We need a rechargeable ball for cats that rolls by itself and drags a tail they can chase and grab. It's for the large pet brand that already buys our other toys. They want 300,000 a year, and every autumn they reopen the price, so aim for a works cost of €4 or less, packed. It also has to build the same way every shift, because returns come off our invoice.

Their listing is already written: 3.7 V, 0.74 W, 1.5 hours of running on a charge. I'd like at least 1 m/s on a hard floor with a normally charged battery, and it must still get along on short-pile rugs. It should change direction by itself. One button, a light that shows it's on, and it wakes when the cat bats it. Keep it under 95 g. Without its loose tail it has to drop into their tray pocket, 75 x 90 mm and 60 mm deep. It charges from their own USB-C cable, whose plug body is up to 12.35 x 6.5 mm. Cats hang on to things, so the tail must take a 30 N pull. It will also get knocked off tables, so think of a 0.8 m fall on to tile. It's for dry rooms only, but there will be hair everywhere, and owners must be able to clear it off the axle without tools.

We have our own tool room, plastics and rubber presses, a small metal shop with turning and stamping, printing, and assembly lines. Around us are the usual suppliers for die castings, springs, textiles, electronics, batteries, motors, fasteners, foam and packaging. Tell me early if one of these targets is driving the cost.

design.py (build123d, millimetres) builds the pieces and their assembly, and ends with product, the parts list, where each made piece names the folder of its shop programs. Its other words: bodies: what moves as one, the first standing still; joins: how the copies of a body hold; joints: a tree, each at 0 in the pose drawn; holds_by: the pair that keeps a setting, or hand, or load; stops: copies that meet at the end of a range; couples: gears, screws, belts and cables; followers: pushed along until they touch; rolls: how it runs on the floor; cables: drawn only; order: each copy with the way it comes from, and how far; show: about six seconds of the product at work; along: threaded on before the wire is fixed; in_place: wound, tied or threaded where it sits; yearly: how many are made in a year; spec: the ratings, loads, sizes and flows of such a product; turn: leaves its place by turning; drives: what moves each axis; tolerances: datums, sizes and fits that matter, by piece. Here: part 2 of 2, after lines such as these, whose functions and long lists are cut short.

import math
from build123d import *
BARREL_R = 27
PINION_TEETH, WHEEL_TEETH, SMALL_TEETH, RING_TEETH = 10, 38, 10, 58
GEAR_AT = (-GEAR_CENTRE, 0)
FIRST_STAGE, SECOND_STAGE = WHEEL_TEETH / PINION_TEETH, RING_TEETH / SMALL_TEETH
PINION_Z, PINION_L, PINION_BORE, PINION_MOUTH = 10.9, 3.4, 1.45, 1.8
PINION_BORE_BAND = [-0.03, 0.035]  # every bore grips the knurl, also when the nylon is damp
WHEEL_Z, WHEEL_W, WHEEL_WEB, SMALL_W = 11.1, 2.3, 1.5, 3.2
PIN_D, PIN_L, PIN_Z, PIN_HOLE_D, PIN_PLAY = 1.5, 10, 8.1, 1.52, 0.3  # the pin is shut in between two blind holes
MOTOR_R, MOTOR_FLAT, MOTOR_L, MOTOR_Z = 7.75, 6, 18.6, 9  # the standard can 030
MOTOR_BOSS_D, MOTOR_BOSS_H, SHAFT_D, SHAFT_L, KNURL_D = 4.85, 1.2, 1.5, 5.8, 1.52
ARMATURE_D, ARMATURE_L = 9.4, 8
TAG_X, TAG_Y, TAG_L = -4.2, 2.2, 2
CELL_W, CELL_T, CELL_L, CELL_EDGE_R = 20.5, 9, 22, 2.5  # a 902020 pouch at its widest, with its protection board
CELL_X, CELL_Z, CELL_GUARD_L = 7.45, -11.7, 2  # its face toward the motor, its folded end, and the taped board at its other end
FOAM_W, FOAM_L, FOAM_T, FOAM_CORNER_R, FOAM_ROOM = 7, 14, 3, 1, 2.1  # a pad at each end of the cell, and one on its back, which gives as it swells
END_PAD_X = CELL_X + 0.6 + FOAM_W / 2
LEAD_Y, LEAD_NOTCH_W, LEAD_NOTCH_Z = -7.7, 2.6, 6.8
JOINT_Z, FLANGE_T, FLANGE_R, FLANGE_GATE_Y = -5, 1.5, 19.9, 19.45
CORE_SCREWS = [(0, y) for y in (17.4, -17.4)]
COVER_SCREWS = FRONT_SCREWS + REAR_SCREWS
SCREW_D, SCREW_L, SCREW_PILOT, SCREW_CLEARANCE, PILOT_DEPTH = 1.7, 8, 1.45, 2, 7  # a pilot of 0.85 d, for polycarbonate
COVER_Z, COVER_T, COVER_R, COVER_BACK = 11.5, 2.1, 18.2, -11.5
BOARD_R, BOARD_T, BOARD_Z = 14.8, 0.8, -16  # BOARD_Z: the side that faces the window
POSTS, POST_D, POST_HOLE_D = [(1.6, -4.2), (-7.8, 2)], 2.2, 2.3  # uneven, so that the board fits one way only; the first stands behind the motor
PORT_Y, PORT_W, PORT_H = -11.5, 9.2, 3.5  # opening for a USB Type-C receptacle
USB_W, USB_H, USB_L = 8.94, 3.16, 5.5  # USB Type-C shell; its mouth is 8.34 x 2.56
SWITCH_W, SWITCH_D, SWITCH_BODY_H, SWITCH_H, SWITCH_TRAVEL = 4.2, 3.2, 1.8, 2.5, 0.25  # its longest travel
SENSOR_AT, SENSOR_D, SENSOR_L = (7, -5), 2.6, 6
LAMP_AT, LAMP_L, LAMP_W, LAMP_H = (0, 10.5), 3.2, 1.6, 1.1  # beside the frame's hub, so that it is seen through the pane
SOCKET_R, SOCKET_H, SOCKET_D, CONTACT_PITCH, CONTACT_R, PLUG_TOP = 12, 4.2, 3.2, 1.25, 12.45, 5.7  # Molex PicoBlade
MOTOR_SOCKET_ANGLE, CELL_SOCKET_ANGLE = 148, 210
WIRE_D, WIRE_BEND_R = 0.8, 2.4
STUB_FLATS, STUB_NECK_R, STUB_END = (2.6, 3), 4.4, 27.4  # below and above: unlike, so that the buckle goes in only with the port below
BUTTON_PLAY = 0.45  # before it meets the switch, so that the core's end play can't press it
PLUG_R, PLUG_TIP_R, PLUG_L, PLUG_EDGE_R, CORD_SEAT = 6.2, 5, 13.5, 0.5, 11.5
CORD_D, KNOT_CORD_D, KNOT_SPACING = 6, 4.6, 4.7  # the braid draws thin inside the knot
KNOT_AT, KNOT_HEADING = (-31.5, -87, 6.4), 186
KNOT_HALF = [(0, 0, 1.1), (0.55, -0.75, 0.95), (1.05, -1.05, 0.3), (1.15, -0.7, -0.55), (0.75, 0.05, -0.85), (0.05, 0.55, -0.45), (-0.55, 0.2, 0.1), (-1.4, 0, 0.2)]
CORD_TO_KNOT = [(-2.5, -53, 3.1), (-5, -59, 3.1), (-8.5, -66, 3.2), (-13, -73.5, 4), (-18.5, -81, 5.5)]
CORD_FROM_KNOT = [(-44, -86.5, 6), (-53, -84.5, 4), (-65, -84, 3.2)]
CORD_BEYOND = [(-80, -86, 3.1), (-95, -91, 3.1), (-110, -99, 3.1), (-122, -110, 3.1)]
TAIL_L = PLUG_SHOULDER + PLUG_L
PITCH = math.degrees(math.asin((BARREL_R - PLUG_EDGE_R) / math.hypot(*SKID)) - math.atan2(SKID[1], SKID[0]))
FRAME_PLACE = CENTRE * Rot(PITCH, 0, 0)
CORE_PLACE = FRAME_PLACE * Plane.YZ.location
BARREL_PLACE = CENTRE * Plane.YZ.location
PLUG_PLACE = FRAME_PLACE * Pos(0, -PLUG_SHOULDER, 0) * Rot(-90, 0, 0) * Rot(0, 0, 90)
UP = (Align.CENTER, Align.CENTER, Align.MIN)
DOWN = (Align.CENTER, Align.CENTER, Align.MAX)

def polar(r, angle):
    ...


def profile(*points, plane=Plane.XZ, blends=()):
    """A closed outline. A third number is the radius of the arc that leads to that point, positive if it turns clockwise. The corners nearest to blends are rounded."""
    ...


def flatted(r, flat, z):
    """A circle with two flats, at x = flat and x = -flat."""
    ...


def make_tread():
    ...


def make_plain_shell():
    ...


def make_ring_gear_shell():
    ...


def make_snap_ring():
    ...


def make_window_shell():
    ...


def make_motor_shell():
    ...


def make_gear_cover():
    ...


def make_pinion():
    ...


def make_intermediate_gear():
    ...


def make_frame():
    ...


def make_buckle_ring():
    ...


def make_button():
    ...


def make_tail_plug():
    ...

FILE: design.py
def make_cord():
    """Braided cord as it lies on the floor, from its seat in the plug, with one overhand knot."""
    knot_place = Pos(KNOT_AT) * Rot(0, 0, KNOT_HEADING)
    knot = [(x, y, z) for x, y, z in reversed(KNOT_HALF)] + [(-x, -y, z) for x, y, z in KNOT_HALF[1:]]
    held = [(PLUG_PLACE * Pos(0, 0, z)).position for z in (CORD_SEAT - PLUG_L, 0.6 * CORD_SEAT - PLUG_L, 0.3 * CORD_SEAT - PLUG_L, -PLUG_L)]
    points = held + CORD_TO_KNOT + [(knot_place * Pos(Vector(p) * KNOT_SPACING)).position for p in knot] + CORD_FROM_KNOT + CORD_BEYOND
    line = Spline(points).edge()
    enters, leaves = (line.param_at_point(points[len(held + CORD_TO_KNOT) + k]) for k in (0, len(knot) - 1))
    neck = KNOT_SPACING / line.length
    marks = [(0, CORD_D), (enters - neck, CORD_D), (enters, KNOT_CORD_D), (leaves, KNOT_CORD_D), (leaves + neck, CORD_D), (1, CORD_D)]
    with BuildPart() as cord:
        for run in zip(marks, marks[1:]):
            for at, d in run:
                with BuildSketch(Plane(line @ at, z_dir=line % at)):
                    Circle(d / 2)
            sweep(path=line.trim(run[0][0], run[1][0]), multisection=True)
    return cord.part


def make_board():
    with BuildPart() as board:
        Cylinder(BOARD_R, BOARD_T, align=UP)
        with Locations([(-x, y) for x, y in POSTS]):
            Hole(POST_HOLE_D / 2)
    return board.part


def make_motor():
    with BuildPart() as motor:
        extrude(flatted(MOTOR_R, MOTOR_FLAT, 0), -MOTOR_L)
        chamfer(motor.faces().sort_by(Axis.Z)[-1].edges(), 0.4)
        with Locations((0, 0, -MOTOR_L / 2)):
            Cylinder(MOTOR_BOSS_D / 2, MOTOR_L + 2 * MOTOR_BOSS_H)
            Cylinder(ARMATURE_D / 2 + 0.4, MOTOR_L - 4, mode=Mode.SUBTRACT)
        with Locations((0, 0, -MOTOR_L - 0.5)):
            Cylinder(SHAFT_D / 2 + 0.02, 2 * MOTOR_L, align=UP, mode=Mode.SUBTRACT)
        with Locations([(TAG_X, y, -MOTOR_L) for y in (TAG_Y, -TAG_Y)]):
            Box(0.3, 1.4, TAG_L, align=DOWN)
    return motor.part


def make_rotor():
    with BuildPart() as rotor:
        with Locations((0, 0, -MOTOR_L - 0.4)):
            Cylinder(SHAFT_D / 2, MOTOR_L + 0.4 + SHAFT_L, align=UP)
        chamfer(rotor.edges().sort_by(Axis.Z)[-1], 0.3)
        with Locations((0, 0, PINION_Z - MOTOR_Z)):
            Cylinder(KNURL_D / 2, PINION_L, align=UP)
        with Locations((0, 0, -MOTOR_L / 2)):
            Cylinder(SHAFT_D, MOTOR_L - 4.2)
            with Locations((0, 0, 1.5)):
                Cylinder(ARMATURE_D / 2, ARMATURE_L)
    return rotor.part


def make_cell():
    with BuildPart() as cell:
        with BuildSketch():
            RectangleRounded(CELL_T, CELL_W, CELL_EDGE_R)
        extrude(amount=CELL_L)
        fillet(cell.faces().filter_by(Axis.Z).edges(), 0.8)
    return cell.part


def make_foam_tape():
    with BuildPart() as foam:
        with BuildSketch():
            RectangleRounded(FOAM_W, FOAM_L, FOAM_CORNER_R)
        extrude(amount=FOAM_T)
    return foam.part


def make_usb_socket():
    with BuildPart() as socket:
        with BuildSketch():
            SlotOverall(USB_W, USB_H)
        extrude(amount=USB_L)
        with BuildSketch(Plane.XY.offset(USB_L)):
            SlotOverall(USB_W - 0.6, USB_H - 0.6)
        extrude(amount=0.5 - USB_L, mode=Mode.SUBTRACT)
        Box(6.69, 0.7, USB_L - 0.6, align=UP)
    return socket.part


def make_switch():
    with BuildPart() as switch:
        Box(SWITCH_W, SWITCH_D, SWITCH_BODY_H, align=UP)
        with Locations((0, 0, SWITCH_BODY_H)):
            Hole(1.25, 0.5 + SWITCH_TRAVEL)
    return switch.part


def make_switch_plunger():
    with BuildPart() as plunger:
        with Locations((0, 0, SWITCH_H)):
            Cylinder(1.2, SWITCH_H - SWITCH_BODY_H + 0.5, align=DOWN)
    return plunger.part


def make_vibration_switch():
    with BuildPart() as switch:
        with Locations((0, 0, SENSOR_D / 2)):
            Cylinder(SENSOR_D / 2 - 0.1, SENSOR_L - 1, rotation=(0, 90, 0))
            with GridLocations(SENSOR_L - 1, 0, 2, 1):
                Box(1, SENSOR_D, SENSOR_D)
    return switch.part


def make_lamp():
    with BuildPart() as lamp:
        Box(LAMP_L, LAMP_W, LAMP_H / 2, align=UP)
        Box(LAMP_L - 1.2, LAMP_W, LAMP_H, align=UP)
    return lamp.part


def plug_outline(ways, play):
    """A PicoBlade plug across its wires, with the rib that keys it."""
    with BuildSketch() as outline:
        Rectangle(SOCKET_D - 1 + play, (ways - 1) * CONTACT_PITCH + 2 + play)
        Rectangle(SOCKET_D / 2, 1 + play, align=(Align.MAX, Align.CENTER))
    return outline.sketch


def make_socket(ways):
    with BuildPart() as socket:
        Box(SOCKET_D, (ways - 1) * CONTACT_PITCH + 3, SOCKET_H, align=UP)
        extrude(plug_outline(ways, -0.04).moved(Pos(0, 0, SOCKET_H)), 1.5 - SOCKET_H, mode=Mode.SUBTRACT)
    return socket.part


def make_plug(ways):
    with BuildPart() as plug:
        extrude(plug_outline(ways, 0).moved(Pos(0, 0, 1.5)), PLUG_TOP - 1.5)
    return plug.part


def make_screw():
    with BuildPart() as screw:
        revolve(profile((0, -SCREW_L), (0.15, -SCREW_L), (SCREW_D / 2, 1.36 - SCREW_L), (SCREW_D / 2, 0), (1.6, 0), (1.6, 0.8), (1.1, 1.4, -0.8), (0, 1.4)), Axis.Z)
        with Locations((0, 0, 1.4)):
            Box(1.8, 0.4, 0.9, align=DOWN, mode=Mode.SUBTRACT)
            Box(0.4, 1.8, 0.9, align=DOWN, mode=Mode.SUBTRACT)
    return screw.part


def make_gear_pin():
    with BuildPart() as pin:
        Cylinder(PIN_D / 2, PIN_L, align=UP)
        chamfer(pin.edges().filter_by(GeomType.CIRCLE), 0.15)
    return pin.part


def socket_place(angle):
    return CORE_PLACE * Rot(0, 0, angle) * Pos(SOCKET_R, 0, BOARD_Z + BOARD_T)


def on_board(x, y):
    """The place of a part on the board's window side."""
    return CORE_PLACE * Pos(x, y, BOARD_Z) * Rot(0, 180, 0)


# The barrel stands on a rib, and the gears follow from it
GEAR_TURN = -(90 + PITCH) * SECOND_STAGE
MOTOR_TURN = 180 / PINION_TEETH - GEAR_TURN * FIRST_STAGE
CELL_PLACE = CORE_PLACE * Pos(CELL_X + CELL_T / 2, 0, CELL_Z)
PAD_PLACES = [
    CORE_PLACE * Pos(END_PAD_X, 0, CELL_Z - FOAM_T),
    CORE_PLACE * Pos(END_PAD_X, 0, CELL_Z + CELL_L),
    CELL_PLACE * Pos(CELL_T / 2, 0, JOINT_Z - CELL_Z + FOAM_L / 2) * Plane.YZ.location,
]

if __name__ == "__main__":
    screw, foam_tape = make_screw(), make_foam_tape()
    assembly = Compound(children=[
        FRAME_PLACE * make_frame(),  # Frame-1
        CORE_PLACE * make_buckle_ring(),  # Buckle ring-1
        CORE_PLACE * make_button(),  # Button-1
        PLUG_PLACE * make_tail_plug(),  # Tail plug-1
        Location() * make_cord(),  # Tail cord-1
        BARREL_PLACE * make_tread(),  # Tread-1
        BARREL_PLACE * Rot(0, 180, 0) * make_plain_shell(),  # Plain shell-1
        BARREL_PLACE * make_ring_gear_shell(),  # Ring gear shell-1
        BARREL_PLACE * make_snap_ring(),  # Snap ring-1
        CORE_PLACE * make_window_shell(),  # Window shell-1
        CORE_PLACE * make_motor_shell(),  # Motor shell-1
        CORE_PLACE * make_gear_cover(),  # Gear cover-1
        CORE_PLACE * Pos(0, 0, MOTOR_Z) * make_motor(),  # Motor-1
        CORE_PLACE * Pos(0, 0, MOTOR_Z) * make_rotor(),  # Motor rotor-1
        CORE_PLACE * Pos(0, 0, PINION_Z) * Rot(0, 0, 90 + MOTOR_TURN) * make_pinion(),  # Pinion-1
        CORE_PLACE * Pos(*GEAR_AT, WHEEL_Z) * Rot(0, 0, 90 + GEAR_TURN) * make_intermediate_gear(),  # Intermediate gear-1
        CORE_PLACE * Pos(*GEAR_AT, PIN_Z) * make_gear_pin(),  # Gear pin-1
        CELL_PLACE * make_cell(),  # Cell-1
        *[place * foam_tape for place in PAD_PLACES],  # Foam tape
        on_board(0, 0) * Pos(0, 0, -BOARD_T) * make_board(),  # Board-1
        on_board(0, PORT_Y) * make_usb_socket(),  # USB-C socket-1
        on_board(0, 0) * make_switch(),  # Tactile switch-1
        on_board(0, 0) * make_switch_plunger(),  # Switch plunger-1
        on_board(*SENSOR_AT) * make_vibration_switch(),  # Vibration switch-1
        on_board(*LAMP_AT) * make_lamp(),  # Lamp-1
        socket_place(MOTOR_SOCKET_ANGLE) * make_socket(2),  # Motor socket-1
        socket_place(MOTOR_SOCKET_ANGLE) * make_plug(2),  # Motor plug-1
        socket_place(CELL_SOCKET_ANGLE) * make_socket(3),  # Cell socket-1
        socket_place(CELL_SOCKET_ANGLE) * make_plug(3),  # Cell plug-1
        *[CORE_PLACE * Pos(x, y, JOINT_Z + FLANGE_T) * screw for x, y in CORE_SCREWS],  # Screw
        *[CORE_PLACE * Pos(x, y, COVER_Z + COVER_T) * screw for x, y in COVER_SCREWS],  # Screw
    ])


def spot(x, y, z):
    """A point of the core, in the product's frame."""
    return list((CORE_PLACE * Pos(x, y, z)).position)


def way(x, y, z):
    """A direction of the core, in the product's frame."""
    return list(Vector(spot(x, y, z)) - Vector(spot(0, 0, 0)))


def contact(angle, offset):
    """Where a wire leaves its plug, across the axle."""
    p = (Rot(0, 0, angle) * Pos(CONTACT_R, offset * CONTACT_PITCH, 0)).position
    return (p.X, p.Y)


def lead(colour, *corners):
    """A wire in the core, bent round the corners."""
    runs = Wire(FilletPolyline(*corners, radius=WIRE_BEND_R).edges()).order_edges()
    marks = [(run @ 0, run % 0) for run in runs if run.length > 0.5] + [(runs[-1] @ 1, runs[-1] % 1)]
    return {"d": WIRE_D, "finish": f"{colour} plastic", "through": [["frame", spot(*p), way(*t)] for p, t in marks]}


def motor_lead(colour, offset, tag_y, rise):
    """From its tag up through the hatch, and in a loop down to the plug."""
    x, y = contact(MOTOR_SOCKET_ANGLE, offset)
    low, high = MOTOR_Z - MOTOR_L - TAG_L + WIRE_D / 2, LOOP_Z - offset * 2 * WIRE_D
    return lead(colour, (x, y, PLUG_Z), (x, y, high), (*rise, high), (*rise, low), (TAG_X, tag_y, low))


def cell_lead(colour, offset):
    """From the protection board through the notch, round the motor's sleeve, and down to the plug."""
    x, y = contact(CELL_SOCKET_ANGLE, offset)
    start = CELL_Z + CELL_L - CELL_GUARD_L + 0.3 - offset * (WIRE_D + 0.1)
    return lead(colour, (x, y, PLUG_Z), (x, y, start - 1), *[(*polar(LEAD_R, angle), start - drop) for angle, drop in ((250, 1), (282, 0))], (CELL_X, LEAD_Y, start))


PLUG_Z, LOOP_Z, LEAD_R = BOARD_Z + BOARD_T + PLUG_TOP, 3, 11.5
AXLE, MIDDLE = [1, 0, 0], [0, 0, BARREL_R]
LEFT, RIGHT = [-1, 0, 0], [1, 0, 0]
MOTOR_NAME = "brushed DC motor, can 030, 15.5 x 12 x 18.6, boss 4.85, knurled 1.5 mm shaft, 3.7 V 0.9 A stall, 12500 rpm"
SWITCH_NAME = "tactile switch PTS810, 4.2 x 3.2 x 2.5, 4 N"
RED = "#d22b2b"

product = {
    "name": "Self-rolling cat toy ball",
    "yearly": 300000,
    "pieces": {
        "Frame": {"folder": "frame", "material": "PC", "finish": "clear"},
        "Buckle ring": {"folder": "buckle_ring", "material": "PC", "finish": "clear"},
        "Button": {"folder": "button", "material": "PC", "finish": "clear"},
        "Tail plug": {"folder": "tail_plug", "material": "PC", "finish": "clear"},
        "Tail cord": {"bought": "braided polyester cord 6 mm x 213", "material": "fabric", "finish": f"{RED} fabric", "grams": 3.5},
        "Tread": {"folder": "tread", "material": "silicone", "finish": f"{RED} rubber"},
        # The outer shells are of the clear grade MABS
        "Plain shell": {"folder": "plain_shell", "material": "ABS", "finish": "clear"},
        "Ring gear shell": {"folder": "ring_gear_shell", "material": "ABS", "finish": "clear"},
        "Snap ring": {"folder": "snap_ring", "material": "PC", "finish": "clear"},
        "Window shell": {"folder": "window_shell", "material": "PC", "finish": "clear"},
        "Motor shell": {"folder": "motor_shell", "material": "PC", "finish": "dark grey plastic"},
        "Gear cover": {"folder": "gear_cover", "material": "PC", "finish": "clear"},
        "Pinion": {"folder": "pinion", "material": "PA6", "finish": "ivory plastic"},
        "Intermediate gear": {"folder": "intermediate_gear", "material": "acetal (POM)", "finish": "white plastic"},
        "Foam tape": {"folder": "foam_tape", "material": "foam", "finish": "black foam"},
        "Board": {"folder": "board", "material": "FR4", "finish": "black plastic"},
        "Motor": {"bought": MOTOR_NAME, "material": "steel", "finish": "zinc steel", "grams": 7.8},
        "Motor rotor": {"bought": MOTOR_NAME, "material": "steel", "finish": "steel", "grams": 3.2},
        "Gear pin": {"bought": f"ISO2338 {PIN_D}x{PIN_L}"},
        "Cell": {"bought": "lithium polymer cell 902020, 3.7 V 0.3 Ah, 9 x 20.5 x 22 with protection board and 10k thermistor", "finish": "aluminium", "grams": 6.5},
        "USB-C socket": {"bought": "USB-C receptacle, 6 pins, upright, 5.5 mm high, 5 V 3 A", "material": "stainless steel 304", "finish": "stainless steel", "grams": 0.4},
        "Tactile switch": {"bought": SWITCH_NAME, "finish": "stainless steel", "grams": 0.06},
        "Switch plunger": {"bought": SWITCH_NAME, "finish": "black plastic", "grams": 0.01},
        "Vibration switch": {"bought": "ball-in-tube vibration sensor switch, surface mount, 6 x 2.6", "finish": "brass", "grams": 0.15},
        "Lamp": {"bought": "LED 1206, yellow-green, surface mount, 3.2 x 1.6 x 1.1, 2 V", "finish": "white plastic", "grams": 0.01},
        "Motor socket": {"bought": "Molex PicoBlade 53047-0210 header, 2 pins, 1 A", "material": "PA6", "finish": "white plastic", "grams": 0.06},
        "Motor plug": {"bought": "Molex PicoBlade 51021-0200 plug, 2 pins, 1 A", "material": "PA6", "finish": "white plastic", "grams": 0.04},
        "Cell socket": {"bought": "Molex PicoBlade 53047-0310 header, 3 pins, 1 A", "material": "PA6", "finish": "white plastic", "grams": 0.08},
        "Cell plug": {"bought": "Molex PicoBlade 51021-0300 plug, 3 pins, 1 A", "material": "PA6", "finish": "white plastic", "grams": 0.05},
        "Screw": {"bought": f"TAPPING {SCREW_D}x{SCREW_L}"},
    },
    "bodies": {
        "frame": ["Frame-1"],
        "barrel": ["Tread-1", "Plain shell-1", "Ring gear shell-1", "Snap ring-1"],
        "intermediate gear": ["Intermediate gear-1"],
        "rotor": ["Motor rotor-1", "Pinion-1"],
        "button": ["Button-1"],
        "plunger": ["Switch plunger-1"],
    },
    "joins": [
        # The buckle is pried off with a nail; then the ball turns a quarter and lifts out
        ["Buckle ring-1", "Frame-1", "snap"],
        # The button's ear snaps into the latch's window, and slides in it
        ["Button-1", "Buckle ring-1", "snap"],
        # Square barbs: with the ball out, the plug comes out when they are pinched
        ["Tail plug-1", "Frame-1", "snap"],
        # Polyurethane glue, which doesn't craze the plug
        ["Tail cord-1", "Tail plug-1", "glue"],
        ["Snap ring-1", "Plain shell-1", "snap"],
        ["Ring gear shell-1", "Snap ring-1", "snap"],
        # The tread's stretch carries five times the stall torque, at any turn of the tread
        ["Tread-1", "Plain shell-1", "press"],
        ["Tread-1", "Ring gear shell-1", "press"],
        ["Pinion-1", "Motor rotor-1", "press"],
        *[[f"Foam tape-{k + 1}", "Cell-1", "glue"] for k in range(len(PAD_PLACES))],
        *[[f"{part}-1", "Board-1", "solder"] for part in ("USB-C socket", "Tactile switch", "Vibration switch", "Lamp", "Motor socket", "Cell socket")],
        # The plugs hold by their contacts and a friction lock, and pull out by hand
        ["Motor plug-1", "Motor socket-1", "press"],
        ["Cell plug-1", "Cell socket-1", "press"],
    ],
    "joints": [
        # On reversal the frame swings over the top about this same hinge, 231 degrees from floor to floor
        {"name": "barrel", "type": "hinge", "on": "frame", "moves": "barrel", "at": MIDDLE, "axis": LEFT},
        {"name": "intermediate gear", "type": "hinge", "on": "frame", "moves": "intermediate gear", "at": spot(*GEAR_AT, WHEEL_Z), "axis": LEFT},
        {"name": "rotor", "type": "hinge", "on": "frame", "moves": "rotor", "at": MIDDLE, "axis": LEFT},
        # The button has no spring: the switch pushes it back, and it lies loose in its play
        {"name": "button", "type": "slide", "on": "frame", "moves": "button", "at": spot(0, 0, -STUB_END), "axis": AXLE, "range": [0, BUTTON_PLAY + SWITCH_TRAVEL], "holds_by": "hand"},
        {"name": "plunger", "type": "slide", "on": "frame", "moves": "plunger", "at": spot(0, 0, BOARD_Z - SWITCH_H), "axis": AXLE, "range": [0, SWITCH_TRAVEL]},
    ],
    "stops": [
        {"joint": "button", "at": 0, "between": ["Button-1", "Buckle ring-1"]},
        {"joint": "plunger", "at": SWITCH_TRAVEL, "between": ["Switch plunger-1", "Tactile switch-1"]},
    ],
    "followers": [{"joint": "plunger", "between": ["Switch plunger-1", "Button-1"], "toward": -1}],
    "couples": [
        {"follows": "intermediate gear", "drive": "barrel", "ratio": SECOND_STAGE, "between": ["Intermediate gear-1", "Ring gear shell-1"]},
        {"follows": "rotor", "drive": "intermediate gear", "ratio": -FIRST_STAGE, "between": ["Pinion-1", "Intermediate gear-1"]},
    ],
    # 0.4 mN m at 10,000 rpm and 2.3 mN m at stall, through 22 to 1 at 75%: 455 rpm, 1.3 m/s; on a floor the tread slips at 12 mN m
    "drives": [{"joint": "barrel", "by": ["Motor-1", "Motor rotor-1"], "rated": 0.0065, "peak": 0.035, "speed": 2730, "brake": False}],
    "rolls": {"along": [0, 1, 0], "wheels": [["barrel", "Tread-1"]], "driven_by": "barrel"},
    # VBAT, 3.0 to 4.2 V, 0.9 A at stall: from the protected cell by three leads (plus, minus, thermistor) to its socket BT1.
    # VBUS, 5 V, 0.25 A: from the USB-C socket J1 to the charger U1. Charger and controller both watch the thermistor.
    # Motor, 0.2 A running: through the resettable fuse F1, which a lasting stall trips, and the 4 A bridge Q1 to Q4, by J3 and two leads.
    # The bridge shorts the motor for 0.2 s before it reverses, so that a reversal draws no more than a start. No brake and no encoder.
    # Button SW1, vibration switch SW2 and the lamp sit on the board and go to the controller U2, which stops the bridge at a long press.
    "cables": [
        motor_lead("red", -0.5, TAG_Y, (-16.1, 4.2)),
        motor_lead("black", 0.5, -TAG_Y, (-16.2, 3.4)),
        cell_lead("red", -1),
        cell_lead("black", 0),
        cell_lead("yellow", 1),
    ],
    "order": [
        {"put": ["Window shell-1"]},
        {"group": "board", "steps": [
            {"put": ["Board-1"]},
            {"put": ["USB-C socket-1", "Vibration switch-1", "Lamp-1"], "from": LEFT, "travel": 10},
            {"put": ["Tactile switch-1", "Switch plunger-1"], "from": LEFT, "travel": 10},
            {"put": ["Motor socket-1", "Cell socket-1"], "from": RIGHT, "travel": 10},
        ]},
        {"put": ["@board"], "from": RIGHT, "travel": 20},
        # The pinion is wider than the motor's seat, and keeps the motor in its shell
        {"group": "drive", "steps": [
            {"put": ["Motor shell-1"]},
            {"put": ["Motor-1", "Motor rotor-1"], "from": LEFT, "travel": 32},
            {"put": ["Pinion-1"], "from": RIGHT, "travel": 10},
        ]},
        {"put": ["@drive"], "from": RIGHT, "travel": 15},
        {"put": ["Screw-1", "Screw-2"], "from": RIGHT, "travel": 25},
        {"group": "cell", "steps": [
            {"put": ["Cell-1"]},
            {"put": ["Foam tape-1"], "from": LEFT, "travel": 5},
            {"put": ["Foam tape-2"], "from": RIGHT, "travel": 5},
            {"put": ["Foam tape-3"], "from": way(1, 0, 0), "travel": 5},
        ]},
        {"put": ["@cell"], "from": RIGHT, "travel": 30},
        # The plugs hang on the loose leads of motor and cell, and go straight down through the hatches
        {"put": ["Motor plug-1", "Cell plug-1"], "from": RIGHT, "travel": 12},
        {"put": ["Gear pin-1"], "from": RIGHT, "travel": 10},
        {"put": ["Intermediate gear-1"], "from": RIGHT, "travel": 12},
        {"put": ["Gear cover-1"], "from": RIGHT, "travel": 12},
        {"put": ["Screw-3", "Screw-4", "Screw-5", "Screw-6"], "from": RIGHT, "travel": 25},
        {"put": ["Plain shell-1"], "from": LEFT, "travel": 30},
        {"put": ["Snap ring-1"], "from": RIGHT, "travel": 40},
        {"put": ["Ring gear shell-1"], "from": RIGHT, "travel": 35},
        # The tread is stretched over the shells
        {"put": ["Tread-1"], "in_place": "opened"},
        # The frame slides on over both stubs, and is turned a quarter
        {"put": ["Frame-1"], "turn": {"at": MIDDLE, "axis": AXLE, "angle": -90}, "from": way(1, 0, 0), "travel": 40},
        {"group": "buckle", "steps": [{"put": ["Buckle ring-1"]}, {"put": ["Button-1"], "from": RIGHT, "travel": 16}]},
        {"put": ["@buckle"], "from": LEFT, "travel": 18},
        {"group": "tail", "steps": [{"put": ["Tail plug-1"]}, {"put": ["Tail cord-1"], "from": way(-1, 0, 0), "travel": 15}]},
        {"put": ["@tail"], "from": way(-1, 0, 0), "travel": 15},
    ],
    "show": [
        {"move": {"button": BUTTON_PLAY + SWITCH_TRAVEL}, "seconds": 0.4},
        {"light": True, "move": {"button": 0}, "seconds": 0.4},
        {"move": {"barrel": 360}, "seconds": 2},
        {"move": {"barrel": 320}, "seconds": 0.4},
        {"move": {"barrel": 380}, "seconds": 0.4},
        {"move": {"barrel": 330}, "seconds": 0.4},
        {"move": {"barrel": 720}, "seconds": 2},
    ],
    "tolerances": {"Pinion": {"features": [{"at": [0, 0, PINION_L / 2], "size": PINION_BORE_BAND}]}},
    "spec": {
        "size": [None, None, 2 * BARREL_R], "grams": 82, "volts": 3.7, "watts": 0.74, "run_hours": 1.5,
        "loads": [{"on": "Tail plug-1", "newtons": 30, "way": way(-1, 0, 0), "at": spot(-TAIL_L + PLUG_L / 2, 0, 0)}],
    },
}
